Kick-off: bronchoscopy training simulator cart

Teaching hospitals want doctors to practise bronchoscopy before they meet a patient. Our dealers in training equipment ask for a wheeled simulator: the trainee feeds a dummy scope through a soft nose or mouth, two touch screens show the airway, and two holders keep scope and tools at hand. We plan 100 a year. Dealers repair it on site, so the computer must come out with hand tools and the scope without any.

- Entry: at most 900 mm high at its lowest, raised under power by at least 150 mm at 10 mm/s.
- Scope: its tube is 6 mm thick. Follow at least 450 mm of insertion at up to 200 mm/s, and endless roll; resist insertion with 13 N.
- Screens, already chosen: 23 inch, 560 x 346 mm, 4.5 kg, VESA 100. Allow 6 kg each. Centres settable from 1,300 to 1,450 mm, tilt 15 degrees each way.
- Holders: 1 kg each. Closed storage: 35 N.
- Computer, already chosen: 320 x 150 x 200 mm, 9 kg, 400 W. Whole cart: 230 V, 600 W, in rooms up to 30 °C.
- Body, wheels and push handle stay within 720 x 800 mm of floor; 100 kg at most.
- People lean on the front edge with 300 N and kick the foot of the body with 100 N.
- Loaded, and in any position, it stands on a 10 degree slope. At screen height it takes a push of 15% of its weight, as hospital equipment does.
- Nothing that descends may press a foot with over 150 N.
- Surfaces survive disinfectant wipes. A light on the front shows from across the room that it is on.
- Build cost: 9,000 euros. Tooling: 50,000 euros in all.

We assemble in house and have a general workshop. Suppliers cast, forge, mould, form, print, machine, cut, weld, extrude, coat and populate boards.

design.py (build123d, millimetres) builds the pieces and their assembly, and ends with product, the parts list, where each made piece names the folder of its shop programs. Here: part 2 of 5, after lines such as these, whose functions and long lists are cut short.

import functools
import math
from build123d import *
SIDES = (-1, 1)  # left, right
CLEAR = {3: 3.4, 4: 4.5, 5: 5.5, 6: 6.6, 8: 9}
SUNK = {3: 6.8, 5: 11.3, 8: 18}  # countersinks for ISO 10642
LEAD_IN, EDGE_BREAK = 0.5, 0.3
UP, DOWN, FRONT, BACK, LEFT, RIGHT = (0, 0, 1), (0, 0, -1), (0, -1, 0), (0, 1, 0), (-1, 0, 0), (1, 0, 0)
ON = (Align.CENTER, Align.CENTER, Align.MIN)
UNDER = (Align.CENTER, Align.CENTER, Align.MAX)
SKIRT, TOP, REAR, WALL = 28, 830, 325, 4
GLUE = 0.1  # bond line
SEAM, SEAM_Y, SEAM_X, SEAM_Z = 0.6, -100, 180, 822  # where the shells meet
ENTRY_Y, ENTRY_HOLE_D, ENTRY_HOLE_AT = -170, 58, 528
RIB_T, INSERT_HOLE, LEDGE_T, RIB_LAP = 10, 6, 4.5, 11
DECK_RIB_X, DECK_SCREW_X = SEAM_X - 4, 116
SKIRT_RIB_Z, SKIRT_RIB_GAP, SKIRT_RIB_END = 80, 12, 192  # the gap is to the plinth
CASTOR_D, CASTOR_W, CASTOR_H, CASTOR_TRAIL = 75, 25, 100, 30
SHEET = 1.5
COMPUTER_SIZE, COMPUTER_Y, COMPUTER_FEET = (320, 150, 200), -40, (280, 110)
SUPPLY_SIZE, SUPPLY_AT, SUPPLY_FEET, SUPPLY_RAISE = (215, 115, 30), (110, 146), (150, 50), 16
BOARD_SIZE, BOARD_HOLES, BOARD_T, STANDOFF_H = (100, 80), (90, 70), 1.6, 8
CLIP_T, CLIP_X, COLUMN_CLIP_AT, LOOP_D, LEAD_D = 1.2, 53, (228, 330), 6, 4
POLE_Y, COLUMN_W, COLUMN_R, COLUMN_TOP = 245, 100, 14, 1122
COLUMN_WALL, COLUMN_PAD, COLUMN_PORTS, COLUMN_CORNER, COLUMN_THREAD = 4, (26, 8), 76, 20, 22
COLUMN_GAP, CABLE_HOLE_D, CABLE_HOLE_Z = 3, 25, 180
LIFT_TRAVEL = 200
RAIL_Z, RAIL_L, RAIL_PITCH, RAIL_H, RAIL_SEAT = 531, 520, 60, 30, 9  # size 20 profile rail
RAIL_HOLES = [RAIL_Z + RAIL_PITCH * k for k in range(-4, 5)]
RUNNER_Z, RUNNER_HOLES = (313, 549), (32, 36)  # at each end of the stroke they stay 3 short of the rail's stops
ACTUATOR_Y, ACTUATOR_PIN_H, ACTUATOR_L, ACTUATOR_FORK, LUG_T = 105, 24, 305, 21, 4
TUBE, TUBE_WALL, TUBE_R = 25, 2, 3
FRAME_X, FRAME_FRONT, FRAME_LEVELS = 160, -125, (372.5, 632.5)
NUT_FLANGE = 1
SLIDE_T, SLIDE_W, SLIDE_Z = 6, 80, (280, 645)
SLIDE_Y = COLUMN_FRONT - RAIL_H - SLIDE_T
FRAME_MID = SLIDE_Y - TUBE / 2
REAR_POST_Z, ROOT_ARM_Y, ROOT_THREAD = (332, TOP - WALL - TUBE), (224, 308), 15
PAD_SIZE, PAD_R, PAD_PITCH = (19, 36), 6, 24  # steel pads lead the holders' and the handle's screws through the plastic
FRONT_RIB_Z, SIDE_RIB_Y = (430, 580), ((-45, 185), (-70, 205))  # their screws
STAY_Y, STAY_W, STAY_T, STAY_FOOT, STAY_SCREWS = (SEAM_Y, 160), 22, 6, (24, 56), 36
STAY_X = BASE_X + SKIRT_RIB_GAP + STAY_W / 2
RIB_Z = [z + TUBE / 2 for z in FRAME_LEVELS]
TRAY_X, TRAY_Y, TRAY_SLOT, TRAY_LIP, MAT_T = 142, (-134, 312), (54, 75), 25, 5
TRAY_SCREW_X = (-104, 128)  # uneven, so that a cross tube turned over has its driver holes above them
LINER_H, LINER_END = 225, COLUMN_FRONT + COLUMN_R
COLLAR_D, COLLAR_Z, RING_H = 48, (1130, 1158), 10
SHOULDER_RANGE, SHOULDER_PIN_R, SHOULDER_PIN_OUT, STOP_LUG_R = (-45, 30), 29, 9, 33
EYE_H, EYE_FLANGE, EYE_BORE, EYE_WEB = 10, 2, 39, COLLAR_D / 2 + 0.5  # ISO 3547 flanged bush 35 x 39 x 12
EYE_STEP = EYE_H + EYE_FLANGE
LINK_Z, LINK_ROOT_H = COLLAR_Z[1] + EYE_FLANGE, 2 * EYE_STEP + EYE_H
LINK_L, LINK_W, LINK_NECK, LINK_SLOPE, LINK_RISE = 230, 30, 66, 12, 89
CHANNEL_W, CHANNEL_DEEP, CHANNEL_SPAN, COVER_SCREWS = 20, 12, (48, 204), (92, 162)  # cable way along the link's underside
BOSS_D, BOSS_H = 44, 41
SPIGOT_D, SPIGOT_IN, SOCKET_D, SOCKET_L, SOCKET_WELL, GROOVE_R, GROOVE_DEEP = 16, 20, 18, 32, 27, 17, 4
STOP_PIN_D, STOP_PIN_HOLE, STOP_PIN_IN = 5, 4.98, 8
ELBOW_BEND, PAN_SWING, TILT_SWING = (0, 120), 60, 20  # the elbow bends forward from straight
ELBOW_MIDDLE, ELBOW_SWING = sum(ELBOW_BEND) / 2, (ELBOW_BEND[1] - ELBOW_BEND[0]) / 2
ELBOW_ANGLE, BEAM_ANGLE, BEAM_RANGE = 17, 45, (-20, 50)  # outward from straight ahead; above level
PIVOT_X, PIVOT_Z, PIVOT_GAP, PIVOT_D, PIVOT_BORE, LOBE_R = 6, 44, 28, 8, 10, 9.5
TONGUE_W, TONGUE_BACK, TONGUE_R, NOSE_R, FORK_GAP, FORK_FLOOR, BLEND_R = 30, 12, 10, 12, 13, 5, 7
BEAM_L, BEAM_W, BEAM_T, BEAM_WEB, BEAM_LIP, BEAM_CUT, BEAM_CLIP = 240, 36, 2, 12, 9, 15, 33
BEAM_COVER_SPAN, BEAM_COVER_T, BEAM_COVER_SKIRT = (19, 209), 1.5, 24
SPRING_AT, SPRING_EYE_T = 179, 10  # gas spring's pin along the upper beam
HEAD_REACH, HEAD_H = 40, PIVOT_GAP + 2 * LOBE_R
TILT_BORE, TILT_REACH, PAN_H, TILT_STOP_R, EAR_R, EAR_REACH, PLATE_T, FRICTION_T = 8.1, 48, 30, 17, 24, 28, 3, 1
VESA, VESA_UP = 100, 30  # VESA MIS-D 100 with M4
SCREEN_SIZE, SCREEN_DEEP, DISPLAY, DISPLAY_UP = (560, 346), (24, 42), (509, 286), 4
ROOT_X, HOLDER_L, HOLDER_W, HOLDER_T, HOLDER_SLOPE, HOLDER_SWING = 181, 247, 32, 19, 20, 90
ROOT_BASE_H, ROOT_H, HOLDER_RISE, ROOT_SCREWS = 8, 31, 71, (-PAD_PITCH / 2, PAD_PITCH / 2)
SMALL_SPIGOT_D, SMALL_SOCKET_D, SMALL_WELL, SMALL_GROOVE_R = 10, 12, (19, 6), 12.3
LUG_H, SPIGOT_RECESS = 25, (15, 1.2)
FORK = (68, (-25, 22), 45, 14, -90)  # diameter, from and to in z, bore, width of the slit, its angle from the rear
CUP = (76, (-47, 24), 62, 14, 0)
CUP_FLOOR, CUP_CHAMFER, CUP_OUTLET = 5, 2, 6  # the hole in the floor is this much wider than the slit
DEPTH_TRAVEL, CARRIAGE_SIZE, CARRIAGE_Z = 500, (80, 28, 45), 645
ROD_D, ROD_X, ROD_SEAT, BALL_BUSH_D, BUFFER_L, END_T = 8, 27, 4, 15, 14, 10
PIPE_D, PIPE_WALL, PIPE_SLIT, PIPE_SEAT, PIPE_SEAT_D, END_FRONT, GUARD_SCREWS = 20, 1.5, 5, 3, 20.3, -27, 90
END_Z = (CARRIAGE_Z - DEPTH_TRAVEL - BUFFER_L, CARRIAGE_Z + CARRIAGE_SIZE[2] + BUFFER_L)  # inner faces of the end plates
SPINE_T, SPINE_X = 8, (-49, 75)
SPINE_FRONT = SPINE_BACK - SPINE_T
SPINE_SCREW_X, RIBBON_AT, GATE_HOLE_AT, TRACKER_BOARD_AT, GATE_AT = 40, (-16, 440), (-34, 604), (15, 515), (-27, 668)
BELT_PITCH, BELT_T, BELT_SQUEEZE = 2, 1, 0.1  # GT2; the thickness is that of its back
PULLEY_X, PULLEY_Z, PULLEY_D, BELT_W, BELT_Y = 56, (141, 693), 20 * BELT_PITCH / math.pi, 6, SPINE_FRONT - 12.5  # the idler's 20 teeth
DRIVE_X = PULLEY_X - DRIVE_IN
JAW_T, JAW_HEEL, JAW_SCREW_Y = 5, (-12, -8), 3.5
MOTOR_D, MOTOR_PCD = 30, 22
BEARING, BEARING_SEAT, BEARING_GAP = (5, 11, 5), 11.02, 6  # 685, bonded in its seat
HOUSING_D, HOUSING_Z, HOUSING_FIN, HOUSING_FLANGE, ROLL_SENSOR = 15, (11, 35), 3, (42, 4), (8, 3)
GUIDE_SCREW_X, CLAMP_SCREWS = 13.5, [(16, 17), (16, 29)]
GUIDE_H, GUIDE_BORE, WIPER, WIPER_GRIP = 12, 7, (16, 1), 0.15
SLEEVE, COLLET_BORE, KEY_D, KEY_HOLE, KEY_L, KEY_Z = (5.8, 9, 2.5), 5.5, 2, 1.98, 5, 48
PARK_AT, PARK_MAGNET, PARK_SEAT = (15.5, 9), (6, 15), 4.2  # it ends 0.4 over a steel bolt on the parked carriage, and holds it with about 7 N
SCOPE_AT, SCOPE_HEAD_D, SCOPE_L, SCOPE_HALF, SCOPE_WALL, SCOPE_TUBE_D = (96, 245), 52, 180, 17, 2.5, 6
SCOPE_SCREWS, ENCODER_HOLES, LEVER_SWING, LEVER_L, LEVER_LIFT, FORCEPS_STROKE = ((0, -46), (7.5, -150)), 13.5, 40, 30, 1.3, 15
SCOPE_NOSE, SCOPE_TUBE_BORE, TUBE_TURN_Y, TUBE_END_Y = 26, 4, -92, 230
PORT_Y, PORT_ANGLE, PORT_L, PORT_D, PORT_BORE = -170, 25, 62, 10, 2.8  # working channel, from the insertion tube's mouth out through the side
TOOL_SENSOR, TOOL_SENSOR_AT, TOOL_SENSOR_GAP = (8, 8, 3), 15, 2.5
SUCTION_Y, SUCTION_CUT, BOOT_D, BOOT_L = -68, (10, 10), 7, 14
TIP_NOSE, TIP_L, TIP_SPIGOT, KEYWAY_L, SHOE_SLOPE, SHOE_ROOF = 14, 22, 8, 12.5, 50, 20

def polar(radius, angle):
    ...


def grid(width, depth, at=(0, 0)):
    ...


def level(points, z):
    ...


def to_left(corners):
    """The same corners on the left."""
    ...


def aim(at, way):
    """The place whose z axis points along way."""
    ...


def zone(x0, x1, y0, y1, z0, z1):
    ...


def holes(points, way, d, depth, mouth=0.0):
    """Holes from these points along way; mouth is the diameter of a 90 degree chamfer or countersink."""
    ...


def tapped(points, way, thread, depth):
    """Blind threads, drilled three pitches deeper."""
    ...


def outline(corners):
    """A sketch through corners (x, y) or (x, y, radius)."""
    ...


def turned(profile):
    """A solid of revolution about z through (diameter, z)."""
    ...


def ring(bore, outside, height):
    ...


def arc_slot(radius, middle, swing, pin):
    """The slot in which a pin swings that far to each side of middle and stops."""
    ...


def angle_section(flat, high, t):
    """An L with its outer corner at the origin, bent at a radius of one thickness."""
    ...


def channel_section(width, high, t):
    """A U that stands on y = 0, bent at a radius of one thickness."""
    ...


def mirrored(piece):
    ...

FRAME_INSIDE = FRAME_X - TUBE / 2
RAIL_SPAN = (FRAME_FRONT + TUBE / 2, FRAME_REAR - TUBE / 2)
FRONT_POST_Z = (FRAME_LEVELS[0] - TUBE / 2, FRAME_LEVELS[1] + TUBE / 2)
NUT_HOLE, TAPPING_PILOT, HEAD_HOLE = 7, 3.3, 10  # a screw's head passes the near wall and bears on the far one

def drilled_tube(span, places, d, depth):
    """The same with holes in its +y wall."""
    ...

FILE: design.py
def make_front_post():
    with BuildPart() as post:
        add(drilled_tube(FRONT_POST_Z, FRONT_RIB_Z, HEAD_HOLE, TUBE_WALL))
        holes([(0, -TUBE / 2, z) for z in FRONT_RIB_Z], BACK, CLEAR[5], TUBE_WALL)
    return post.part


def make_low_rail():
    return drilled_tube((-RAIL_SPAN[1], -RAIL_SPAN[0]), [-y for y in SIDE_RIB_Y[0]], TAPPING_PILOT, TUBE_WALL)


def make_high_rail():
    with BuildPart() as rail:
        add(drilled_tube((-RAIL_SPAN[1], -RAIL_SPAN[0]), [-y for y in SIDE_RIB_Y[1]], TAPPING_PILOT, TUBE_WALL))
        holes([(0, TUBE / 2, -y) for y in SIDE_RIB_Y[0]], FRONT, HEAD_HOLE, TUBE)  # the driver passes to the low rib's screws
    return rail.part


def make_skirt_stay():
    """Welded round a corner of the low rail, it reaches down outside the plinth and holds the skirt."""
    inner, outer, foot = STAY_X - STAY_W / 2, STAY_X + STAY_W / 2, SKIRT_RIB_Z + RIB_T + LUG_T
    side, under, top, heel = FRAME_X + TUBE / 2, FRAME_LEVELS[0] - TUBE / 2, RIB_Z[0] - TUBE_R, FRAME_INSIDE + TUBE_R
    with BuildPart() as stay:
        extrude(outline([(inner, foot), (outer, foot), (outer, under - 30, 40), (inner, top, 8), (side, top), (side, under), (heel, under), (heel, under - 12, 6), (inner, under - 50, 20)]), STAY_T, UP)
    return stay.part


def make_stay_foot():
    with BuildPart() as foot:
        with BuildSketch():
            RectangleRounded(*STAY_FOOT, 4)
        extrude(amount=LUG_T)
        holes([(0, s * STAY_SCREWS / 2, 0) for s in SIDES], UP, 5, LUG_T)
    return foot.part


def make_root_arm():
    """Solid bar: it carries a holder."""
    with BuildPart() as arm:
        with BuildSketch(Plane.XY.offset(-ROOT_ARM_Y[1])):
            RectangleRounded(TUBE, TUBE, TUBE_R)
        extrude(amount=ROOT_ARM_Y[1] - ROOT_ARM_Y[0])
        tapped([(0, TUBE / 2, -POLE_Y - y) for y in ROOT_SCREWS], FRONT, 5, ROOT_THREAD)
    return arm.part


def cross_tube():
    """The lower one takes the tray's screws; the upper one is turned over and lets the driver pass."""
    with BuildPart() as tube:
        add(drilled_tube((-FRAME_INSIDE, FRAME_INSIDE), TRAY_SCREW_X, TAPPING_PILOT, TUBE_WALL))
        holes([(0, TUBE / 2, -x) for x in TRAY_SCREW_X], FRONT, HEAD_HOLE, TUBE)
    return tube.part


def make_middle_tube():
    with BuildPart() as tube:
        add(cross_tube())
        holes([(-TUBE / 2, 0, s * CLIP_X) for s in SIDES], RIGHT, TAPPING_PILOT, TUBE_WALL)
        holes([(TUBE / 2, 0, s * DECK_SCREW_X) for s in SIDES], LEFT, TAPPING_PILOT, TUBE_WALL)
    return tube.part


def make_front_tube():
    with BuildPart() as tube:
        add(cross_tube())
        holes([(-TUBE / 2, 0, s * SPINE_SCREW_X) for s in SIDES], RIGHT, NUT_HOLE, TUBE_WALL)
    return tube.part


RUNNER_SCREWS = [p for z in RUNNER_Z for p in grid(*RUNNER_HOLES, (0, z))]


def make_slide_plate():
    with BuildPart() as plate:
        with BuildSketch():
            with Locations((0, sum(SLIDE_Z) / 2)):
                RectangleRounded(SLIDE_W, SLIDE_Z[1] - SLIDE_Z[0], 4)
        extrude(amount=SLIDE_T)
        holes(level(RUNNER_SCREWS, 0), UP, CLEAR[5], SLIDE_T)
    return plate.part


def make_actuator_lug():
    reach = SLIDE_Y - ACTUATOR_Y
    with BuildPart() as lug:
        extrude(outline([(-13, -12, 8), (reach, -12), (reach, 40), (-13, 12, 8)]), LUG_T, UP)
        holes([(0, 0, 0)], UP, 6.2, LUG_T)
    return lug.part


TRAY_SCREWS = [(x, y) for y in (FRAME_FRONT, FRAME_MID) for x in TRAY_SCREW_X]


def tray_slot(grow=0.0):
    """Room for the column, the slide plate and the actuator."""
    x, y = TRAY_SLOT[0] + grow, TRAY_SLOT[1] - grow
    return outline([(-x, y, 3), (x, y, 3), (x, 400), (-x, 400)])


def make_storage_tray():
    relief = 4 * SHEET
    with BuildPart() as tray:
        extrude(Plane.XZ.offset(-TRAY_Y[0] - relief) * channel_section(2 * TRAY_X, TRAY_LIP, SHEET), TRAY_Y[1] - TRAY_Y[0] - relief, BACK)
        extrude(Plane.YZ.offset(relief - TRAY_X) * Pos(TRAY_Y[0], 0) * angle_section(2 * relief, TRAY_LIP, SHEET), 2 * (TRAY_X - relief), RIGHT)
        extrude(tray_slot(), SHEET, UP, mode=Mode.SUBTRACT)
        holes(level(TRAY_SCREWS, 0), UP, CLEAR[4], SHEET)
    return tray.part


def make_bay_liner():
    """Two of these, stitch-welded round the tray's slot, keep hands and leads from the actuator, the rail and the cable loops."""
    with BuildPart() as liner:
        extrude(Plane.XZ * angle_section(LINER_END - TRAY_SLOT[1] + SHEET, TRAY_SLOT[0] + SHEET - SEAM / 2, SHEET), LINER_H / 2, both=True)
    return liner.part


def make_tray_mat():
    x = TRAY_X - 4
    with BuildPart() as mat:
        extrude(outline([(-x, FRAME_FRONT + 15, 5), (x, FRAME_FRONT + 15, 5), (x, TRAY_Y[1] - 2, 5), (-x, TRAY_Y[1] - 2, 5)]), MAT_T, UP)
        extrude(tray_slot(4), MAT_T, UP, mode=Mode.SUBTRACT)
        holes(level(TRAY_SCREWS[2:], 0), UP, 11, MAT_T)
    return mat.part


def make_pad():
    with BuildPart() as pad:
        with BuildSketch():
            RectangleRounded(*PAD_SIZE, PAD_R)
        extrude(amount=WALL)
        holes([(0, y, 0) for y in ROOT_SCREWS], UP, CLEAR[5], WALL)
    return pad.part


# ---------------------------------------------------------------- screen arms
def blended(sketch, half_width, radius, xs):
    """Rounds the inside corners where a bar of that half width meets a boss, near these x."""
    with BuildSketch() as rounded:
        add(sketch)
        fillet([rounded.vertices().sort_by_distance((x, s * half_width, 0))[0] for x in xs for s in SIDES], radius)
    return rounded.sketch


def boss_and_tongue(end):
    """Plan of a round boss with a tongue that reaches to x = end."""
    with BuildSketch() as plan:
        Circle(BOSS_D / 2)
        with Locations((end / 2, 0)):
            Rectangle(abs(end), TONGUE_W)
    return blended(plan.sketch, TONGUE_W / 2, BLEND_R, [math.copysign(16, end)])


def across(sketch, width):
    """A side view in x and z, drawn out along y."""
    return extrude(Plane.XZ.offset(width / 2) * sketch, width, BACK, mode=Mode.PRIVATE)


def socket(at, height, middle, swing):
    """Bore for two flanged bushes, well for the drag spring, and the stop pin's groove."""
    x, y, z = at
    holes([at], DOWN, SOCKET_D, height, SOCKET_D + 2 * LEAD_IN)
    holes([(x, y, z - height)], UP, SOCKET_WELL, height - SOCKET_L)
    extrude(Pos(at) * arc_slot(GROOVE_R, middle, swing, STOP_PIN_D), GROOVE_DEEP, DOWN, mode=Mode.SUBTRACT)


def spigot_seat(pin_angles=(0,)):
    """Press fits for the spigot and the stop pin, in a face on z = 1."""
    holes([(0, 0, 1)], UP, SPIGOT_D, SPIGOT_IN, SPIGOT_D + 2 * LEAD_IN)
    holes([(*polar(GROOVE_R, angle), 1) for angle in pin_angles], UP, STOP_PIN_HOLE, STOP_PIN_IN + 1)


def pivot_bores(points):
    holes([(x, -TONGUE_W / 2, z) for x, z in points], BACK, PIVOT_BORE, TONGUE_W)


LINK_KNEE = LINK_L - BOSS_D / 2 - 12  # the underside is level from here on
UNDERSIDE = Plane((LINK_KNEE, 0, LINK_RISE - BOSS_H), (polar(1, LINK_SLOPE)[0], 0, polar(1, LINK_SLOPE)[1]), (polar(1, LINK_SLOPE)[1], 0, -polar(1, LINK_SLOPE)[0]))


def along_link(x):
    """Distance along the underside from the knee, for a place x from the pole."""
    return x - LINK_KNEE


def link_plan():
    r = COLLAR_D / 2
    with BuildSketch() as plan:
        Circle(r)
        add(outline([(0, -r), (r + 2, -r), (LINK_NECK, -LINK_W / 2, 40), (LINK_L, -LINK_W / 2), (LINK_L, LINK_W / 2), (LINK_NECK, LINK_W / 2, 40), (r + 2, r), (0, r)]))
        with Locations((LINK_L, 0)):
            Circle(BOSS_D / 2)
    return blended(plan.sketch, LINK_W / 2, 9, [LINK_L - 16])


def link_side():
    r, slope = COLLAR_D / 2, math.tan(math.radians(LINK_SLOPE))
    boss, face, end = LINK_RISE - BOSS_H, LINK_L - BOSS_D / 2 - 1, LINK_L + BOSS_D / 2 + 1
    return outline([(-r - 1, 0), (r + 4, 0, 10), (r + 22, boss - (LINK_KNEE - r - 22) * slope, 10), (LINK_KNEE, boss, 20), (end, boss), (end, LINK_RISE), (face, LINK_RISE),
                    (face, LINK_ROOT_H + (face - r - 8) * slope, 6.5), (r + 8, LINK_ROOT_H, 20), (-r - 1, LINK_ROOT_H)])


def make_lower_link():
    with BuildPart() as link:
        extrude(link_plan(), LINK_RISE, UP)
        add(across(link_side(), COLLAR_D + 2), mode=Mode.INTERSECT)
        add(zone(-COLLAR_D, EYE_WEB, -COLLAR_D, COLLAR_D, EYE_H, 2 * EYE_STEP), mode=Mode.SUBTRACT)  # the other link's eye lies here
        holes([(0, 0, 0)], UP, EYE_BORE, LINK_ROOT_H, EYE_BORE + 2 * LEAD_IN)
        holes([(SHOULDER_PIN_R, 0, 0)], UP, STOP_PIN_HOLE, LINK_ROOT_H + 1)
        socket((LINK_L, 0, LINK_RISE), BOSS_H, 0, ELBOW_SWING)
        with BuildSketch(UNDERSIDE.offset(6)):  # cable way, with the threads for the cover's screws in its floor
            with Locations((along_link(sum(CHANNEL_SPAN) / 2), 0)):
                RectangleRounded(CHANNEL_SPAN[1] - CHANNEL_SPAN[0], CHANNEL_W, 6)
        extrude(amount=-6 - CHANNEL_DEEP, mode=Mode.SUBTRACT)
        tapped([UNDERSIDE.from_local_coords((along_link(x), 0, -CHANNEL_DEEP)) for x in COVER_SCREWS], -UNDERSIDE.z_dir, 3, 5)
    return link.part


def make_link_cover():
    """Closes the cable way; its two posts reach the floor of it"""
    with BuildPart() as cover:
        with BuildSketch():
            with Locations((along_link(sum(COVER_SCREWS) / 2), 0)):
                RectangleRounded(COVER_SCREWS[1] - COVER_SCREWS[0] + 36, CHANNEL_W - 0.6, 2)
        extrude(amount=-2)
        with Locations(*[(along_link(x), 0, 0) for x in COVER_SCREWS]):
            Cylinder(3, CHANNEL_DEEP, align=UNDER)
            Cylinder(4.5, 4.5, align=UNDER)
        holes([(along_link(x), 0, 0) for x in COVER_SCREWS], DOWN, CLEAR[3], CHANNEL_DEEP, SUNK[3])
    return cover.part


def post_shoulder():
    """Height of the post's shoulder, on which the lower beam stops."""
    drop = math.radians(-BEAM_RANGE[0])
    return PIVOT_Z - BEAM_WEB / math.cos(drop) - (BOSS_D / 2 - PIVOT_X) * math.tan(drop) - 0.25


def make_elbow_post():
    shoulder, top, front = post_shoulder(), PIVOT_Z + PIVOT_GAP + LOBE_R, PIVOT_X + LOBE_R
    with BuildPart() as post:
        with Locations((0, 0, 1)):
            Cylinder(BOSS_D / 2, shoulder - 1, align=ON)
        add(across(outline([(-TONGUE_BACK, shoulder), (front, shoulder), (front, top, TONGUE_R), (-TONGUE_BACK, top, TONGUE_R)]), TONGUE_W))
        add(zone(-20, 20, -FORK_GAP / 2, FORK_GAP / 2, shoulder + FORK_FLOOR, top), mode=Mode.SUBTRACT)  # fork for the gas spring's eye
        pivot_bores([(PIVOT_X, PIVOT_Z), (PIVOT_X, PIVOT_Z + PIVOT_GAP)])
        spigot_seat([s * ELBOW_MIDDLE for s in SIDES])  # one pin hole serves the left arm, the other the right
    return post.part


def make_beam():
    """Upper and lower beam of the parallelogram; the web lies at -z."""
    ear = BEAM_WEB - 2 * BEAM_T
    with BuildPart() as beam:
        extrude(Plane.YZ.offset(-BEAM_LIP) * Pos(0, -BEAM_WEB) * channel_section(BEAM_W, BEAM_WEB + BEAM_LIP, BEAM_T), BEAM_L + 2 * BEAM_LIP, RIGHT)
        end = [(BEAM_CUT, -BEAM_WEB - 1), (BEAM_CUT, -ear + 0.5), (-BEAM_LIP, -ear + 0.5, 7), (-BEAM_LIP, BEAM_LIP, 8)]
        add(across(outline(end + [(BEAM_L - x, *rest) for x, *rest in end[::-1]]), BEAM_W), mode=Mode.INTERSECT)
        holes([(x, -BEAM_W / 2, 0) for x in (0, SPRING_AT, BEAM_L)], BACK, PIVOT_D, BEAM_W)
        holes([(BEAM_CLIP, 0, -BEAM_WEB)], UP, CLEAR[4], BEAM_T)
    return beam.part


def make_beam_cover():
    """Bonded over the upper beam; its skirts overlap the lower one at every height, so that no finger gets between them"""
    (start, end), top = BEAM_COVER_SPAN, BEAM_WEB + GLUE + BEAM_COVER_T
    with BuildPart() as cover:
        extrude(Plane.YZ.offset(start) * Pos(0, -top) * channel_section(BEAM_W + 1 + 2 * BEAM_COVER_T, top + BEAM_COVER_SKIRT, BEAM_COVER_T), end - start, RIGHT)
        holes([(SPRING_AT, -BEAM_W, 0)], BACK, 17, 2 * BEAM_W)
    return cover.part


def make_arm_head():
    back = -HEAD_REACH - LOBE_R
    with BuildPart() as head:
        extrude(boss_and_tongue(back), HEAD_H, DOWN)
        add(across(outline([(back, -HEAD_H, TONGUE_R), (30, -HEAD_H), (30, 0), (back, 0, TONGUE_R)]), 50), mode=Mode.INTERSECT)
        pivot_bores([(-HEAD_REACH, -LOBE_R), (-HEAD_REACH, -LOBE_R - PIVOT_GAP)])
        socket((0, 0, 0), HEAD_H, 0, PAN_SWING)
    return head.part


TILT_Z = 1 + PAN_H / 2


def make_pan_block():
    nose = TILT_REACH + PAN_H / 2
    with BuildPart() as block:
        extrude(Plane.XY.offset(1) * boss_and_tongue(nose), PAN_H, UP)
        add(across(outline([(-30, 1), (nose, 1, NOSE_R), (nose, 1 + PAN_H, NOSE_R), (-30, 1 + PAN_H)]), 50), mode=Mode.INTERSECT)
        holes([(TILT_REACH, -TONGUE_W / 2, TILT_Z)], BACK, TILT_BORE, TONGUE_W)
        holes([(TILT_REACH - TILT_STOP_R, -TONGUE_W / 2, TILT_Z)], BACK, STOP_PIN_HOLE, TONGUE_W)
        spigot_seat()
    return block.part


def make_tilt_ear():
    with BuildPart() as ear:
        with BuildSketch():
            Circle(EAR_R)
            with Locations((EAR_REACH / 2, 0)):
                Rectangle(EAR_REACH, 2 * EAR_R)
            add(arc_slot(TILT_STOP_R, 180, TILT_SWING, STOP_PIN_D), mode=Mode.SUBTRACT)
            Circle(4.2, mode=Mode.SUBTRACT)
        extrude(amount=PLATE_T)
    return ear.part


def make_screen_plate():
    with BuildPart() as plate:
        with BuildSketch():
            RectangleRounded(VESA + 16, VESA + 16, 8)
            with GridLocations(VESA, VESA, 2, 2):  # VESA MIS-D 100
                Circle(CLEAR[4] / 2, mode=Mode.SUBTRACT)
            with PolarLocations(VESA / 2 + 38, 4):
                Circle(44, mode=Mode.SUBTRACT)
        extrude(amount=PLATE_T)
    return plate.part


def stepped_pin(steps, thread, depth):
    """A pin along z of steps (diameter, length), tapped in its far end."""
    profile, z = [(0, 0)], 0
    for (d, length), (after, _) in zip(steps, [*steps[1:], (0, 0)]):
        profile += [(d, z), (d, z + length - (abs(d - after) < 0.2))]  # a press seat runs out in a taper
        z += length
    first, last = steps[0][0], steps[-1][0]
    profile = [(0, 0), (first - 2 * LEAD_IN, 0), (first, LEAD_IN), *profile[2:-1], (last, z - LEAD_IN), (last - 2 * LEAD_IN, z), (0, z)]
    with BuildPart() as pin:
        add(turned(profile))
        tapped([(0, 0, z)], DOWN, thread, depth)
    return pin.part


def make_spigot():
    return stepped_pin([(SPIGOT_D + 0.05, SPIGOT_IN), (SPIGOT_D - 0.06, 1 + SOCKET_L - 0.5)], 8, 16)


BEAM_PIN_L = BEAM_W + 0.5  # it ends inside the disc spring, so the screw sets how hard the beam's ears squeeze the bushes


def make_beam_pin():
    return stepped_pin([(14, 2), (PIVOT_D - 0.06, BEAM_PIN_L)], 5, 12)


SPACER_BORE, SPACER_L = PIVOT_D + 0.2, (BEAM_W - 2 * BEAM_T - SPRING_EYE_T) / 2 - 0.2


def make_spring_spacer():
    return ring(SPACER_BORE, 12, SPACER_L)


# ---------------------------------------------------------------- holder arms
def small_socket(x, z, height):
    """Bore for two flanged bushes under a well for the drag spring."""
    holes([(x, 0, z)], UP, SMALL_SOCKET_D, height, SMALL_SOCKET_D + 2 * LEAD_IN)
    holes([(x, 0, z + height)], DOWN, *SMALL_WELL)
    extrude(Pos(x, 0, z) * arc_slot(SMALL_GROOVE_R, 0, HOLDER_SWING, STOP_PIN_D), GROOVE_DEEP, UP, mode=Mode.SUBTRACT)


def holder_side():
    r, slope = HOLDER_W / 2, math.tan(math.radians(HOLDER_SLOPE))
    foot, top = r + 6, HOLDER_RISE + HOLDER_T
    knee, thick = foot + HOLDER_RISE / slope, HOLDER_T / math.cos(math.radians(HOLDER_SLOPE))
    return outline([(-r - 1, 0), (foot, 0, 20), (knee, HOLDER_RISE, 20), (HOLDER_L + r + 1, HOLDER_RISE), (HOLDER_L + r + 1, top), (foot + (top - thick) / slope, top, 40),
                    (r + 1, thick + (r + 1 - foot) * slope, 6.5), (r + 1, ROOT_H), (-r - 1, ROOT_H)])


def holder_plan():
    with BuildSketch() as plan:
        with Locations((HOLDER_L / 2, 0)):
            SlotCenterToCenter(HOLDER_L, HOLDER_W)
    return plan.sketch


def make_holder_link():
    with BuildPart() as link:
        extrude(holder_plan(), HOLDER_RISE + HOLDER_T, UP)
        add(across(holder_side(), HOLDER_W + 2), mode=Mode.INTERSECT)
        small_socket(0, 0, ROOT_H)
        small_socket(HOLDER_L, HOLDER_RISE, HOLDER_T)
    return link.part


SPIGOT_REACH = ROOT_BASE_H - SPIGOT_RECESS[1] + 1 + ROOT_H - SMALL_WELL[1] - 0.5  # under its head


def make_holder_spigot():
    grip = ROOT_BASE_H - SPIGOT_RECESS[1]
    return stepped_pin([(14, 1), (SMALL_SPIGOT_D + 0.04, grip), (SMALL_SPIGOT_D - 0.05, SPIGOT_REACH - grip)], 5, 12)


def make_holder_base():
    r, inner = HOLDER_W / 2 + 3, FRAME_X - ROOT_X - 11
    with BuildPart() as base:
        with BuildSketch():
            Circle(r)
            add(outline([(0, -r), (0, r), (inner, r, 6), (inner, -r, 6)]))
        extrude(amount=ROOT_BASE_H)
        holes([(0, 0, 0)], UP, SMALL_SPIGOT_D, ROOT_BASE_H)
        holes([(0, 0, 0)], UP, *SPIGOT_RECESS)
        holes([(SMALL_GROOVE_R, 0, 0)], UP, STOP_PIN_HOLE, ROOT_BASE_H)
        holes([(FRAME_X - ROOT_X, y, ROOT_BASE_H) for y in ROOT_SCREWS], DOWN, CLEAR[5], ROOT_BASE_H, SUNK[5])
    return base.part


TIP_SEAT = SPIGOT_REACH - (1 + HOLDER_T - SMALL_WELL[1] - 0.5)  # from the lug's top down to the spigot's head


def tip_reach(d):
    return HOLDER_W / 2 + 3 + d / 2


def tip_plan(d):
    with BuildSketch() as plan:
        Circle(HOLDER_W / 2)
        Rectangle(tip_reach(d), HOLDER_W, align=(Align.MIN, Align.CENTER))
        with Locations((tip_reach(d), 0)):
            Circle(d / 2)
    return blended(plan.sketch, HOLDER_W / 2, 6.5, [tip_reach(d) - d / 2 + 3])


def holder_tip(d, span, bore, mouth, facing):
    """A cup on a lug under the link's end; its slit lets the tube in."""
    reach, height = tip_reach(d), span[1] - span[0]
    with BuildPart() as tip:
        extrude(tip_plan(d), LUG_H, DOWN)
        with Locations((reach, 0, 0)):
            add(turned([(0, span[0]), (d, span[0]), (d, span[1] - CUP_CHAMFER), (d - 2 * CUP_CHAMFER, span[1]), (0, span[1])]))
        with Locations((reach, 0, span[0])):
            Box(mouth, d, height, rotation=(0, 0, facing), align=(Align.CENTER, Align.MIN, Align.MIN), mode=Mode.SUBTRACT)
        holes([(reach, 0, span[1])], DOWN, bore, height - CUP_FLOOR, bore + 2 * CUP_CHAMFER)
        holes([(reach, 0, span[0])], UP, mouth + CUP_OUTLET, CUP_FLOOR)
        holes([(0, 0, 0)], DOWN, SMALL_SPIGOT_D, LUG_H)
        holes([(0, 0, -LUG_H)], UP, SPIGOT_RECESS[0], LUG_H - TIP_SEAT)
        holes([(SMALL_GROOVE_R, 0, 0)], DOWN, STOP_PIN_HOLE, STOP_PIN_IN + 1)
    return tip.part


def make_scope_fork():
    return holder_tip(*FORK)


def make_tool_cup():
    return holder_tip(*CUP)


# ---------------------------------------------------------------- scope tracker
END_BACK = SPINE_FRONT - ENTRY_Y
SPINE_SCREWS = [(s * SPINE_SCREW_X, z) for z in FRAME_LEVELS for s in SIDES]
END_SCREWS = [(s * ROD_X, z) for z in (END_Z[0] - END_T / 2, END_Z[1] + END_T / 2) for s in SIDES]
MOTOR_SCREWS = [(DRIVE_X + s * MOTOR_PCD / 2, PULLEY_Z[1]) for s in SIDES]
TRACKER_BOARD_SCREWS = grid(*BOARD_HOLES, TRACKER_BOARD_AT)


def make_tracker_spine():
    low, high = END_Z[0] - END_T - 4, END_Z[1] + END_T + 4
    with BuildPart() as spine:
        with BuildSketch():
            with Locations((sum(SPINE_X) / 2, (low + high) / 2)):
                RectangleRounded(SPINE_X[1] - SPINE_X[0], high - low, 5)
            with Locations((PULLEY_X, PULLEY_Z[0])):  # the idler moves here to tension the belt
                SlotOverall(13, 6, rotation=90, mode=Mode.SUBTRACT)
            with Locations(RIBBON_AT, GATE_HOLE_AT):
                Circle(5.5, mode=Mode.SUBTRACT)
            with Locations((DRIVE_X, PULLEY_Z[1])):
                Circle(6.6, mode=Mode.SUBTRACT)
        extrude(amount=SPINE_T)
        holes(level(END_SCREWS, 0), UP, CLEAR[4], SPINE_T)
        holes(level(MOTOR_SCREWS, SPINE_T), DOWN, CLEAR[3], SPINE_T, SUNK[3])
        holes(level(SPINE_SCREWS, 0), UP, CLEAR[5], SPINE_T)
        holes(level([*TRACKER_BOARD_SCREWS, GATE_AT], 0), UP, 3, SPINE_T)
    return spine.part


GUARD_SCREW_X = [sum(SPINE_X) / 2 + s * GUARD_SCREWS / 2 for s in SIDES]


def end_plate():
    """Its inner face lies on z = 0."""
    x0, x1 = SPINE_X
    with BuildPart() as plate:
        extrude(outline([(x0, END_FRONT, 4), (x1, END_FRONT, 4), (x1, END_BACK), (x0, END_BACK)]), END_T, UP)
        holes([(s * ROD_X, 0, 0) for s in SIDES], UP, ROD_D, ROD_SEAT, ROD_D + 2 * LEAD_IN)
        holes([(s * ROD_X, 0, 0) for s in SIDES], UP, CLEAR[4], END_T)
        holes([(0, 0, 0)], UP, PIPE_SEAT_D, PIPE_SEAT)
        tapped([(s * ROD_X, END_BACK, END_T / 2) for s in SIDES], FRONT, 4, 11)
        tapped([(x, END_FRONT, END_T / 2) for x in GUARD_SCREW_X], BACK, 4, 9)
    return plate.part


def make_top_plate():
    with BuildPart() as plate:
        add(end_plate())
        holes([(0, 0, 0)], UP, GUIDE_BORE, END_T)
        holes([(s * GUIDE_SCREW_X, 0, 0) for s in SIDES], UP, 3, END_T)
        holes([(*PARK_AT, 0)], UP, PARK_MAGNET[0] + 0.1, PARK_SEAT)
    return plate.part


def make_bottom_plate():
    return mirrored(end_plate())


PIPE_L = END_Z[1] - END_Z[0] + 2 * PIPE_SEAT - 0.6


def make_guide_pipe():
    """Keeps the scope's tube from buckling when the motor pushes back; its slit is narrower than the tube."""
    with BuildPart() as pipe:
        Cylinder(PIPE_D / 2, PIPE_L)
        Cylinder(PIPE_D / 2 - PIPE_WALL, PIPE_L, mode=Mode.SUBTRACT)
        with Locations((0, -PIPE_D / 2, 0)):
            Box(PIPE_SLIT, PIPE_D, PIPE_L, mode=Mode.SUBTRACT)
    return pipe.part


def make_belt_guard():
    length = END_Z[1] - END_Z[0] + 2 * END_T
    with BuildPart() as guard:
        section = channel_section(SPINE_X[1] - SPINE_X[0] + 2 * SHEET + 1, SHEET - END_FRONT + END_BACK + SPINE_T - 2, SHEET)
        extrude(Plane.XZ.offset(length / 2) * section, length, BACK)
        holes(level(grid(GUARD_SCREWS, length - END_T), 0), UP, CLEAR[4], SHEET)
    return guard.part


BEARING_DEEP, BEARING_SPACER_BORE, CLIP_ROOM, SHIM_T, SENSOR_SEAT = 2 * BEARING[2] + BEARING_GAP, 9, (9.6, 1.7), 0.3, ROLL_SENSOR[0] + 0.1
BUSH_SEAT = BALL_BUSH_D + 0.03  # the ball bushes are bonded in while they stand on their rods
HOUSING_SCREWS = [(s * x, z) for s in SIDES for x, z in CLAMP_SCREWS]
COLLET_Z = (HOUSING_Z[0] + ROLL_SENSOR[1] + 1, CARRIAGE_SIZE[2] + 12)
COLLET_D, SLEEVE_Z = 12.5, COLLET_Z[1] - 1 - SLEEVE[2]


def make_carriage():
    """Rides on the rods and reaches round the guide pipe."""
    w, d, h = CARRIAGE_SIZE
    with BuildPart() as carriage:
        with BuildSketch():
            RectangleRounded(w, d, 3)
            with Locations((0, -d / 2)):
                SlotCenterToCenter(d, PIPE_D + 2, rotation=90, mode=Mode.SUBTRACT)
        extrude(amount=h)
        holes([(s * ROD_X, 0, h) for s in SIDES], DOWN, BUSH_SEAT, h, BUSH_SEAT + 2 * LEAD_IN)
        tapped([(x, -d / 2, z) for x, z in HOUSING_SCREWS], BACK, 3, 9)
        tapped([(*PARK_AT, h)], DOWN, 4, 10)
    return carriage.part

def make_spindle_housing():
    """A boss that runs inside the guide pipe, on a fin that reaches through the slit."""
    (low, high), face, fin, w = HOUSING_Z, -CARRIAGE_SIZE[1] / 2, HOUSING_FIN / 2, HOUSING_FLANGE[0] / 2
    front = face - HOUSING_FLANGE[1]
    with BuildPart() as housing:
        with BuildSketch(Plane.XY.offset(low)) as plan:
            Circle(HOUSING_D / 2)
            add(outline([(-w, front, 1), (w, front, 1), (w, face), (fin, face, 3.2), (fin, 0), (-fin, 0), (-fin, face, 3.2), (-w, face)]))
            fillet([plan.vertices().sort_by_distance((s * fin, -HOUSING_D / 2, 0))[0] for s in SIDES], 3.2)
        extrude(amount=high - low)
        holes([(0, 0, high)], DOWN, BEARING_SEAT, BEARING_DEEP)
        holes([(0, 0, high)], DOWN, CLIP_ROOM[0], BEARING_DEEP + CLIP_ROOM[1])
        holes([(0, 0, high)], DOWN, SENSOR_SEAT, high - low)
        holes([(x, front, z) for x, z in HOUSING_SCREWS], BACK, CLEAR[3], HOUSING_FLANGE[1])
    return housing.part


def make_collet():
    """Takes the scope's tip through a funnel: a pin keys it at one angle, and a short soft sleeve holds it. A magnet sits in the lower end."""
    (low, top), d, seat = COLLET_Z, BEARING[0] + 0.006, HOUSING_Z[1]  # bearing seat 5 m5
    clip, throat, floor = seat - BEARING_DEEP - SHIM_T, SCOPE_TUBE_D + 0.2, seat + 2.5
    with BuildPart() as collet:
        add(turned([(0, low + 2), (3.1, low + 2), (3.1, low), (d - 0.6, low), (d, low + 0.3), (d, clip - 0.75), (4, clip - 0.75), (4, clip), (d, clip), (d, seat), (6.8, seat), (6.8, seat + 1),
                    (COLLET_D, seat + 1), (COLLET_D, top - 0.5), (COLLET_D - 1, top), (SLEEVE[1] + 2, top), (SLEEVE[1], top - 1), (SLEEVE[1], SLEEVE_Z), (throat, SLEEVE_Z),
                    (throat, SLEEVE_Z - 1.5), (COLLET_BORE, SLEEVE_Z - 1.7), (COLLET_BORE, floor), (0, floor)]))
        holes([(0, 0, KEY_Z)], BACK, KEY_HOLE, COLLET_D)
    return collet.part


def make_bearing_spacer():
    return ring(BEARING_SPACER_BORE, BEARING[1] - 0.1, BEARING_GAP)


def make_scope_guide():
    with BuildPart() as guide:
        add(turned([(WIPER[0] + 0.2, 0), (36, 0), (36, 4), (19, 4), (19, GUIDE_H), (14, GUIDE_H), (GUIDE_BORE, GUIDE_H - 6), (GUIDE_BORE, WIPER[1] - 0.2), (WIPER[0] + 0.2, WIPER[1] - 0.2)]))
        holes([(s * GUIDE_SCREW_X, 0, 0) for s in SIDES], UP, CLEAR[3], 4)
    return guide.part


def make_wiper():
    return ring(SCOPE_TUBE_D - WIPER_GRIP, *WIPER)


BELT_LAND_D = PULLEY_D - 0.5  # the belt's back lies on the pulley's tips
BELT_BACK, BELT_EDGE = PULLEY_X - BELT_LAND_D / 2 - BELT_T, BELT_Y - ENTRY_Y + BELT_W / 2 + 1
JAW_FACE = BELT_BACK + BELT_T - BELT_SQUEEZE
JAW_SCREWS = [(JAW_FACE + JAW_T, JAW_SCREW_Y, z) for _, z in CLAMP_SCREWS]


def make_belt_clamp():
    """Reaches round the carriage; the belt's back lies on its outer face."""
    side, seat = CARRIAGE_SIZE[0] / 2 + 0.5, -CARRIAGE_SIZE[1] / 2 - HOUSING_FLANGE[1]
    with BuildPart() as clamp:
        corners = [(10, seat - 4, 1), (BELT_BACK, seat - 4, 4), (BELT_BACK, BELT_EDGE, 0.5), (side, BELT_EDGE), (side, seat), (10, seat)]
        extrude(Plane.XY.offset(HOUSING_Z[0]) * outline(corners), HOUSING_Z[1] - HOUSING_Z[0], UP)
        holes([(x, seat, z) for x, z in CLAMP_SCREWS], FRONT, CLEAR[3], 4)
        holes(JAW_SCREWS, LEFT, 2.3, 15)
    return clamp.part


def make_belt_jaw():
    """It stands on its heel, and two screws draw it onto the belt; its GT2 grooves take eleven of the belt's teeth."""
    (low, high), (heel, instep), outer = HOUSING_Z, JAW_HEEL, JAW_FACE + JAW_T
    with BuildPart() as jaw:
        corners = [(BELT_BACK, heel), (outer, heel, 1), (outer, BELT_EDGE, 1), (JAW_FACE, BELT_EDGE), (JAW_FACE, instep), (BELT_BACK, instep)]
        extrude(Plane.XY.offset(low) * outline(corners), high - low, UP)
        holes([(JAW_FACE + 0.2, BELT_EDGE, z) for z in range(low + BELT_PITCH, high, BELT_PITCH)], FRONT, 1.15, BELT_W + 2)
        holes(JAW_SCREWS, LEFT, 3.2, JAW_T)
    return jaw.part


def circuit_board():
    with BuildPart() as board:
        with BuildSketch():
            Rectangle(*BOARD_SIZE)
            with GridLocations(*BOARD_HOLES, 2, 2):
                Circle(1.6, mode=Mode.SUBTRACT)
        extrude(amount=BOARD_T)
    return board.part


def make_tracker_board():
    return circuit_board()


def make_lift_board():
    return circuit_board()


# ---------------------------------------------------------------- dummy scope
def scope_plan(inset=0.0):
    r = SCOPE_HEAD_D / 2
    with BuildSketch() as plan:
        Circle(r)
        add(outline([(-20, 0), (-17, -SCOPE_L + 50, 200), (-SCOPE_NOSE / 2, -SCOPE_L, 4), (SCOPE_NOSE / 2, -SCOPE_L, 4), (17, -SCOPE_L + 50, 200), (20, 0)]))
        fillet([plan.vertices().sort_by_distance((s * 20, -17, 0))[0] for s in SIDES], 25)
        if inset:
            offset(amount=-inset)
    return plan.sketch


def port_place(hand):
    """At the insertion tube's mouth, with y along the working channel."""
    return Pos(0, PORT_Y, 0) * Rot(0, 0, hand * PORT_ANGLE)


def scope_half(hand):
    """Half of the handle (1 the lid, -1 the case), open toward z = 0, with ways for the insertion tube, the tools and the lead's boot."""
    port, head = port_place(hand), SCOPE_HEAD_D / 2
    with BuildPart() as half:
        extrude(scope_plan(), SCOPE_HALF, UP)
        fillet(half.edges().group_by(Axis.Z)[-1], 3.5)
        extrude(scope_plan(SCOPE_WALL) - port * Pos(0, PORT_L / 2) * outline([(-4, -32), (4, -32), (4, 32), (-4, 32)]), SCOPE_HALF - SCOPE_WALL, UP, mode=Mode.SUBTRACT)
        with Locations(*[(hand * x, y, 0) for x, y in SCOPE_SCREWS]):
            Cylinder(4.2, SCOPE_HALF - 1, align=ON)
        add(zone(-11, 11, -SCOPE_L + 2, PORT_Y + 6, 0, SCOPE_HALF - 2))
        with Locations(port * aim((0, PORT_L, 0), FRONT)):
            Cylinder(PORT_D / 2, PORT_L / 2, align=ON)
        split(bisect_by=Plane.XY)
        holes([(0, -SCOPE_L, 0)], BACK, SCOPE_TUBE_D + 0.2, SCOPE_L + PORT_Y)
        holes([point(port, y=PORT_L)], way(port, *FRONT), PORT_BORE, PORT_L + 1, PORT_D - 3)
        holes([(0, head, 0)], FRONT, BOOT_D, 4)
    return half.part


SENSOR_Z, SHAFT_FOOT, SHAFT_SHOULDER = 4.5, 0.5, 7  # from the handle's middle: the encoder's spacers, and the lever's shaft
LEVER_T, LEVER_PIN_D, LEVER_PIN_HOLE = 6, 2, 1.98
LEVER_PIN_Z = SCOPE_HALF + LEVER_LIFT + LEVER_T / 2


def make_scope_case():
    with BuildPart() as case:
        add(scope_half(-1))
        with Locations(port_place(-1) * Pos(0, TOOL_SENSOR_AT, 0)):  # the sensor looks up at the tool's sheath
            Box(TOOL_SENSOR[0] + 0.6, TOOL_SENSOR[1] + 0.6, TOOL_SENSOR_GAP + TOOL_SENSOR[2], align=ON, mode=Mode.SUBTRACT)
        with Locations(*[(s * ENCODER_HOLES, 0, SENSOR_Z) for s in SIDES]):
            Cylinder(3.5, SCOPE_HALF - SENSOR_Z - 1, align=ON)
        holes([(s * ENCODER_HOLES, 0, SENSOR_Z) for s in SIDES], UP, 2.3, 9)
        holes(level(to_left(SCOPE_SCREWS), 0), UP, 2.3, 12)
    return case.part


def make_scope_lid():
    stop = LEVER_SWING + math.degrees(math.asin(7.1 / 20))
    with BuildPart() as lid:
        add(scope_half(1))
        with Locations((0, 0, SHAFT_SHOULDER)):
            Cylinder(8, SCOPE_HALF - SHAFT_SHOULDER - 1, align=ON)
        with Locations(*[(*polar(20, -90 + s * stop), SCOPE_HALF - 2) for s in SIDES]):  # the lever's stops
            Cylinder(3, 8, align=ON)
        holes([(0, 0, 0)], UP, 8.3, SCOPE_HALF)
        holes(level(SCOPE_SCREWS, 0), UP, 3.2, SCOPE_HALF)
        holes(level(SCOPE_SCREWS, SCOPE_HALF), DOWN, 6, SCOPE_HALF - 4)
        with Locations((0, SUCTION_Y, 0)):
            Box(*SUCTION_CUT, SCOPE_HALF, align=ON, mode=Mode.SUBTRACT)
    return lid.part


def make_thumb_lever():
    with BuildPart() as lever:
        with BuildSketch():
            Circle(10)
            with Locations((0, -LEVER_L / 2)):
                Rectangle(8, LEVER_L)
        extrude(amount=LEVER_T)
        with Locations((0, -LEVER_L, 0)):
            Cylinder(7, 10, align=ON)
        fillet(lever.edges().group_by(Axis.Z)[-1], 2)
        Cylinder(7.4, 0.8, align=UNDER)  # centres the wave washer
        holes([(0, 0, LEVER_T)], DOWN, 8.2, LEVER_T + 1)
        holes([(-10, 0, LEVER_T / 2)], RIGHT, LEVER_PIN_D + 0.1, 20)
    return lever.part


def make_lever_shaft():
    shoulder, top = SHAFT_SHOULDER - SHAFT_FOOT, SCOPE_HALF + LEVER_LIFT + LEVER_T - SHAFT_FOOT
    with BuildPart() as shaft:
        add(turned([(0, 2.5), (6, 2.5), (6, 0), (12, 0), (12, shoulder), (7.95, shoulder), (7.95, top - 0.4), (7.15, top), (0, top)]))
        holes([(-4, 0, LEVER_PIN_Z - SHAFT_FOOT)], RIGHT, LEVER_PIN_HOLE, 8)
    return shaft.part


KEYWAY_W, KEYWAY_FLOOR = KEY_D + 0.05, 1
SHOE = Plane((-2, 0, 0), (-polar(1, SHOE_SLOPE)[1], 0, polar(1, SHOE_SLOPE)[0]), (polar(1, SHOE_SLOPE)[0], 0, polar(1, SHOE_SLOPE)[1]))  # z runs up the ridge of the tip's point
SHOE_FLANKS = [polar(5, SHOE_ROOF - 90), (0, 0), polar(5, 90 - SHOE_ROOF)]


def scope_tip_blank():
    nose, spigot, end = COLLET_BORE - 0.1, SCOPE_TUBE_BORE - 0.1, TIP_L + TIP_SPIGOT
    return turned([(0, 0), (nose - 2, 0), (nose, 2), (nose, TIP_NOSE), (SCOPE_TUBE_D, TIP_NOSE + 1), (SCOPE_TUBE_D, TIP_L), (spigot, TIP_L), (spigot, end - LEAD_IN), (spigot - 2 * LEAD_IN, end), (0, end)])


def make_scope_tip():
    """Its slanted point turns the free collet by the key until that drops into the keyway, so roll reads the same at every insertion."""
    with BuildPart() as tip:
        add(scope_tip_blank())
        extrude(SHOE.offset(-3) * outline([*SHOE_FLANKS, (-6, 5), (-6, -5)]), 15, SHOE.z_dir, mode=Mode.SUBTRACT)
        with BuildSketch(Plane.YZ.offset(KEYWAY_FLOOR)):
            SlotOverall(2 * KEYWAY_L, KEYWAY_W, rotation=90)
        extrude(amount=SCOPE_TUBE_D, mode=Mode.SUBTRACT)
    return tip.part


# ---------------------------------------------------------------- bought parts
CAP_HEADS = {3: (5.5, 2.5), 4: (7, 3), 5: (8.5, 4), 6: (10, 5), 8: (13, 6)}  # head, key
BUTTON_HEADS = {3: (5.7, 2), 4: (7.6, 2.5), 5: (9.5, 3), 8: (14, 5)}
NUTS = {4: (7, 3.2), 5: (8, 4.7), 6: (10, 5.2), 8: (13, 6.8), 12: (18, 10.8)}  # across flats, height


def screw(d, length, head, key):
    """A shank toward -z under a head of this profile, with a hexagon socket."""
    with BuildPart() as part:
        add(turned([(0, -length), (0.8 * d, -length), (d, 0.1 * d - length), *head, (0, head[-1][1])]))
        with BuildSketch(Plane.XY.offset(head[-1][1])):
            RegularPolygon(key / 2, 6, major_radius=False)
        extrude(amount=-0.35 * d, mode=Mode.SUBTRACT)
    return part.part


@functools.cache
def cap_screw(d, length):
    head, key = CAP_HEADS[d]
    return screw(d, length, [(d, 0), (head, 0), (head, 0.9 * d), (0.9 * head, d)], key)


@functools.cache
def button_screw(d, length):
    head, key = BUTTON_HEADS[d]
    return screw(d, length, [(d, 0), (head, 0), (head, 0.08 * d), (0.85 * head, 0.3 * d), (0.48 * head, 0.55 * d)], key)


@functools.cache
def sunk_screw(d, length):
    return screw(d, length, [(d, -0.62 * d), (2.24 * d, 0)], BUTTON_HEADS[d][1])


@functools.cache
def tapping_screw(d, length):
    with BuildPart() as part:
        add(turned([(0, -length), (0.2 * d, -length), (d, 0.8 * d - length), (d, 0), (1.9 * d, 0), (1.9 * d, 0.45 * d), (1.25 * d, 0.8 * d), (0, 0.8 * d)]))
        with Locations((0, 0, 0.8 * d)):
            for angle in (0, 90):
                Box(d, 0.22 * d, 0.5 * d, rotation=(0, 0, angle), align=UNDER, mode=Mode.SUBTRACT)
    return part.part


def set_screw(d, length):
    return screw(d, length, [(d, 0)], d / 2)


@functools.cache
def nut(d, collar=0.0):
    flats, height = NUTS[d]
    with BuildPart() as part:
        with BuildSketch():
            RegularPolygon(flats / 2, 6, major_radius=False)
        extrude(amount=height)
        if collar:  # holds the nylon ring
            Cylinder(0.46 * flats, height + collar, align=ON)
        holes([(0, 0, 0)], UP, d, height + collar)
    return part.part


def make_park_bolt():
    with BuildPart() as bolt:
        with BuildSketch():
            RegularPolygon(NUTS[4][0] / 2, 6, major_radius=False)
        extrude(amount=2.8)
        Cylinder(2, 8, align=UNDER)
    return bolt.part


def dowel(d, length):
    return turned([(0, 0), (0.8 * d, 0), (d, 0.1 * d), (d, length - 0.1 * d), (0.8 * d, length), (0, length)])


def flanged_bush(bore, outside, flange, length):
    """The flange, as thick as the wall, lies on z = 0, the sleeve under it."""
    t = round((outside - bore) / 2)
    return turned([(bore, t), (flange, t), (flange, 0), (outside, 0), (outside, t + 0.4 - length), (outside - 0.6, t - length), (bore, t - length)])


def disc_spring(outside, bore, t, fitted):
    return turned([(outside, 0), (outside, t), (bore, fitted), (bore, fitted - t)])


def make_rivet_nut():
    return turned([(5, -11), (NUT_HOLE, -11), (NUT_HOLE, 0), (10, 0), (10, NUT_FLANGE), (5.6, NUT_FLANGE), (5.6, -3), (5, -3)])


def make_standoff():
    with BuildPart() as part:
        with BuildSketch():
            RegularPolygon(2.75, 6, major_radius=False)
        extrude(amount=STANDOFF_H)
        Cylinder(1.5, 6, align=UNDER)
        holes([(0, 0, STANDOFF_H)], DOWN, 3, 6)
    return part.part


def e_clip(groove, outside, t):
    with BuildPart() as clip:
        with BuildSketch():
            Circle(outside / 2)
            Circle(groove / 2, mode=Mode.SUBTRACT)
            Rectangle(outside, 0.85 * groove, align=(Align.MIN, Align.CENTER), mode=Mode.SUBTRACT)
        extrude(amount=t)
    return clip.part


PIN_GRIP = ACTUATOR_FORK + 2 * LUG_T + 0.4


def make_actuator_pin():
    groove = 2 + PIN_GRIP
    return turned([(0, 0), (10, 0), (10, 2), (6, 2), (6, groove), (5, groove), (5, groove + 0.8), (6, groove + 0.8), (6, groove + 2.5), (5, groove + 3), (0, groove + 3)])


def make_grommet():
    hole, t = CABLE_HOLE_D, COLUMN_WALL
    return turned([(19, 1.5), (hole + 4, 1.5), (hole + 4, 0), (hole, 0), (hole, -t), (hole + 2, -t), (hole - 1, -t - 2), (19, -t - 2)])


def make_castor_head():
    return turned([(0, -9.9), (17, -9.9), (17, -7.9), (12, -7.9), (12, -5), (44, -5), (44, -2), (40, 0), (12, 0), (12, 24), (10, 25), (0, 25)])


CASTOR_AXLE = (CASTOR_TRAIL, 0, CASTOR_D / 2 - CASTOR_H)


def castor_fork(brake):
    x, _, z = CASTOR_AXLE
    with BuildPart() as fork:
        with BuildSketch(Plane.XY.offset(-5.2)):
            Circle(22)
            Rectangle(31, 34)
        extrude(amount=-2.5)
        leg = outline([(-15.5, -5.2), (x - 7, z - 13, 10), (x + 14, z - 8, 10), (15.5, -5.2)])
        for y in (-17, 14.5):
            extrude(Plane.XZ.offset(-y) * leg, 2.5, BACK)
        with Locations(aim(CASTOR_AXLE, BACK)):
            Cylinder(4, 39)
        if brake:  # the pedal, released; it reaches down to where a toe fits under the base
            add(across(outline([(10, -7), (52, -25), (71, -53), (88, -53), (88, -50), (72.5, -50), (54, -22.5), (14, -5.2)]), 29))
        holes([(0, 0, 0)], DOWN, 12.2, 8)
    return fork.part


def make_castor_wheel():
    with BuildPart() as wheel:
        with Locations(aim(CASTOR_AXLE, BACK)):
            Cylinder(CASTOR_D / 2, CASTOR_W)
            fillet(wheel.edges().filter_by(GeomType.CIRCLE), 4)
            Cylinder(28, CASTOR_W, mode=Mode.SUBTRACT)
            Cylinder(28, CASTOR_W / 2)
            Cylinder(9, 28.6)
            Cylinder(4.1, 29, mode=Mode.SUBTRACT)
    return wheel.part


def make_lift_rail():
    """Along z, its seat on y = 0."""
    with BuildPart() as rail:
        half = [(10, 0), (10, -6), (7.3, -9), (7.3, -11), (10, -14), (10, -16), (8.5, -17.5)]
        extrude(Plane.XY.offset(RAIL_Z - RAIL_L / 2) * outline(half + [(-x, y) for x, y in half[::-1]]), RAIL_L, UP)
        holes([(0, 0, z) for z in RAIL_HOLES], FRONT, 6, RAIL_SEAT)
        holes([(0, -RAIL_SEAT, z) for z in RAIL_HOLES], FRONT, 9.5, 9)
    return rail.part


def make_rail_carriage():
    with BuildPart() as runner:
        add(zone(-22, 22, -RAIL_H, -4.6, -25.2, 25.2))
        add(zone(-21, 21, 1 - RAIL_H, -4.6, -38.9, 38.9))
        half = [(10.05, 0), (10.05, -6), (7.35, -9), (7.35, -11), (10.05, -14), (10.05, -17.6)]
        extrude(Plane.XY.offset(-40) * outline(half + [(-x, y) for x, y in half[::-1]]), 80, UP, mode=Mode.SUBTRACT)
        holes([(x, -RAIL_H, z) for x, z in grid(*RUNNER_HOLES)], BACK, 5, 7)
    return runner.part


NUT_TOP = 74  # of the actuator's nut, when it is drawn in


def make_actuator_housing():
    """Worm gear, lead screw and tube; the rear pin lies along y at the origin."""
    top, gland = ACTUATOR_L - 17, NUT_TOP + LIFT_TRAVEL + 0.1
    with BuildPart() as housing:
        with BuildSketch(Plane.XY.offset(14)):
            with Locations((-19, 0)):
                SlotCenterToCenter(38, 44)
        extrude(amount=30)
        fillet(housing.edges().group_by(Axis.Z)[-1], 2.5)
        add(across(outline([(-10, -10, 9), (10, -10, 9), (10, 14), (-10, 14)]), 20))
        add(turned([(26.3, 44), (33, 44), (33, top - 14), (36, top - 14), (36, top), (20.3, top), (20.3, gland), (26.3, gland)]))
        with Locations((-38, 0, 44)):
            Cylinder(17, 58, align=ON)  # motor
        with Locations((-34, 0, 14)):
            Cylinder(5, 10, align=UNDER)  # cable gland
        holes([(0, -10, 0)], BACK, 6.2, 20)
    return housing.part


def make_actuator_rod():
    with BuildPart() as rod:
        add(turned([(0, 44.1), (26, 44.1), (26, NUT_TOP), (20, NUT_TOP), (20, ACTUATOR_L + 8), (16, ACTUATOR_L + 10), (0, ACTUATOR_L + 10)]))
        holes([(0, -10, ACTUATOR_L)], BACK, 6.2, 20)
    return rod.part


def strut_eye():
    with BuildPart() as eye:
        add(across(outline([(-8, -8, 7.5), (9, -8), (16, -4.5), (16, 4.5), (9, 8), (-8, 8, 7.5)]), SPRING_EYE_T))
        holes([(0, -SPRING_EYE_T / 2, 0)], BACK, PIVOT_D + 0.1, SPRING_EYE_T)
    return eye.part


def make_gas_spring_tube():
    with BuildPart() as tube:
        add(strut_eye())
        with Locations(aim((16, 0, 0), RIGHT)):
            add(turned([(0, 0), (13, 0), (18, 3), (18, 103), (15, 105), (8.2, 105), (8.2, 6), (0, 6)]))
    return tube.part


def make_gas_spring_rod():
    with BuildPart() as rod:
        add(strut_eye())
        with Locations(aim((16, 0, 0), RIGHT)):
            Cylinder(4, 105, align=ON)
    return rod.part


SOCKET_Z = -85  # the screen's sockets face down from here
LEAD_SAG = 90  # its leads hang this far below them


def make_screen_housing():
    """The origin is the middle of the VESA holes; the glass faces -y."""
    slab, deep = SCREEN_DEEP
    middle = Plane((0, -deep, -VESA_UP), (1, 0, 0), FRONT)
    with BuildPart() as housing:
        with BuildSketch(middle):
            RectangleRounded(*SCREEN_SIZE, 16)
        extrude(amount=-slab)
        fillet(housing.faces().sort_by(Axis.Y)[0].edges(), 4)
        fillet(housing.faces().sort_by(Axis.Y)[-1].edges(), 8)
        with BuildSketch(middle.offset(-slab)):
            RectangleRounded(480, 290, 30)
        with BuildSketch(middle.offset(-deep)):
            RectangleRounded(340, 220, 20)
        loft()
        with BuildSketch(middle):
            with Locations((0, DISPLAY_UP)):
                Rectangle(DISPLAY[0] + 2.4, DISPLAY[1] + 2.4)
        extrude(amount=-3, mode=Mode.SUBTRACT)
        add(zone(-70, 70, -16, 1, -190, SOCKET_Z), mode=Mode.SUBTRACT)
        with Locations((0, 0, 70)):
            with GridLocations(12, 0, 24, 1):
                Box(4, 4, 12, mode=Mode.SUBTRACT)  # vents
        holes([(x, 0, z) for x, z in grid(VESA, VESA)], FRONT, 4, 10)
    return housing.part


def make_screen_glass():
    with BuildPart() as glass:
        with Locations((0, 2 - SCREEN_DEEP[1], DISPLAY_UP - VESA_UP)):
            Box(DISPLAY[0], 2, DISPLAY[1])
    return glass.part


def make_computer():
    w, d, h = COMPUTER_SIZE
    with BuildPart() as case:
        Box(w, d, h, align=ON)
        fillet(case.edges().filter_by(Axis.X), 6)
        with Locations((-w / 2, 0, h / 2), (w / 2, 0, h / 2)):
            with GridLocations(0, 12, 1, 10):
                Box(4, 6, h - 50, mode=Mode.SUBTRACT)  # vents
        add(zone(25, 135, d / 2 - 3, d / 2, 60, 150), mode=Mode.SUBTRACT)  # socket panel
        holes(level(grid(*COMPUTER_FEET), 0), UP, 5, 10)
    return case.part


SUPPLY_STEP, TERMINALS, TERMINAL_PITCH, TERMINAL_H = 17, 9, 9.5, 17
TERMINAL_ROW = TERMINALS * TERMINAL_PITCH + 1.5
TERMINAL_AT = ((SUPPLY_SIZE[0] - SUPPLY_STEP) / 2, 3 + (TERMINALS * TERMINAL_PITCH - SUPPLY_SIZE[1]) / 2)


def make_power_supply():
    (length, width, height), (x, y) = SUPPLY_SIZE, TERMINAL_AT
    with BuildPart() as supply:
        Box(length, width, 1.5, align=ON)
        with Locations((-SUPPLY_STEP / 2, 0, 0)):
            Box(length - SUPPLY_STEP, width, height, align=ON)
        with Locations((x - 1, y, 0)):
            Box(SUPPLY_STEP - 2, TERMINAL_ROW, TERMINAL_H, align=ON)
            with GridLocations(0, TERMINAL_PITCH, 1, TERMINALS + 1):
                Box(SUPPLY_STEP - 2, 1.5, height - 5, align=ON)
        with Locations((x, y, TERMINAL_H)):
            with GridLocations(0, TERMINAL_PITCH, 1, TERMINALS):
                Cylinder(3.3, 2.5, align=ON)  # screw terminals
        with Locations(aim((length / 2 - SUPPLY_STEP, width / 2 - 5, height / 2), RIGHT)):
            Cylinder(2.5, 4, align=ON)  # trims the voltage
        with Locations((-SUPPLY_STEP / 2, 0, height)):
            with GridLocations(8, 8, 23, 12):
                Cylinder(2.5, 2, mode=Mode.SUBTRACT)
        holes(level(grid(*SUPPLY_FEET), 0), UP, 4, 4)
    return supply.part
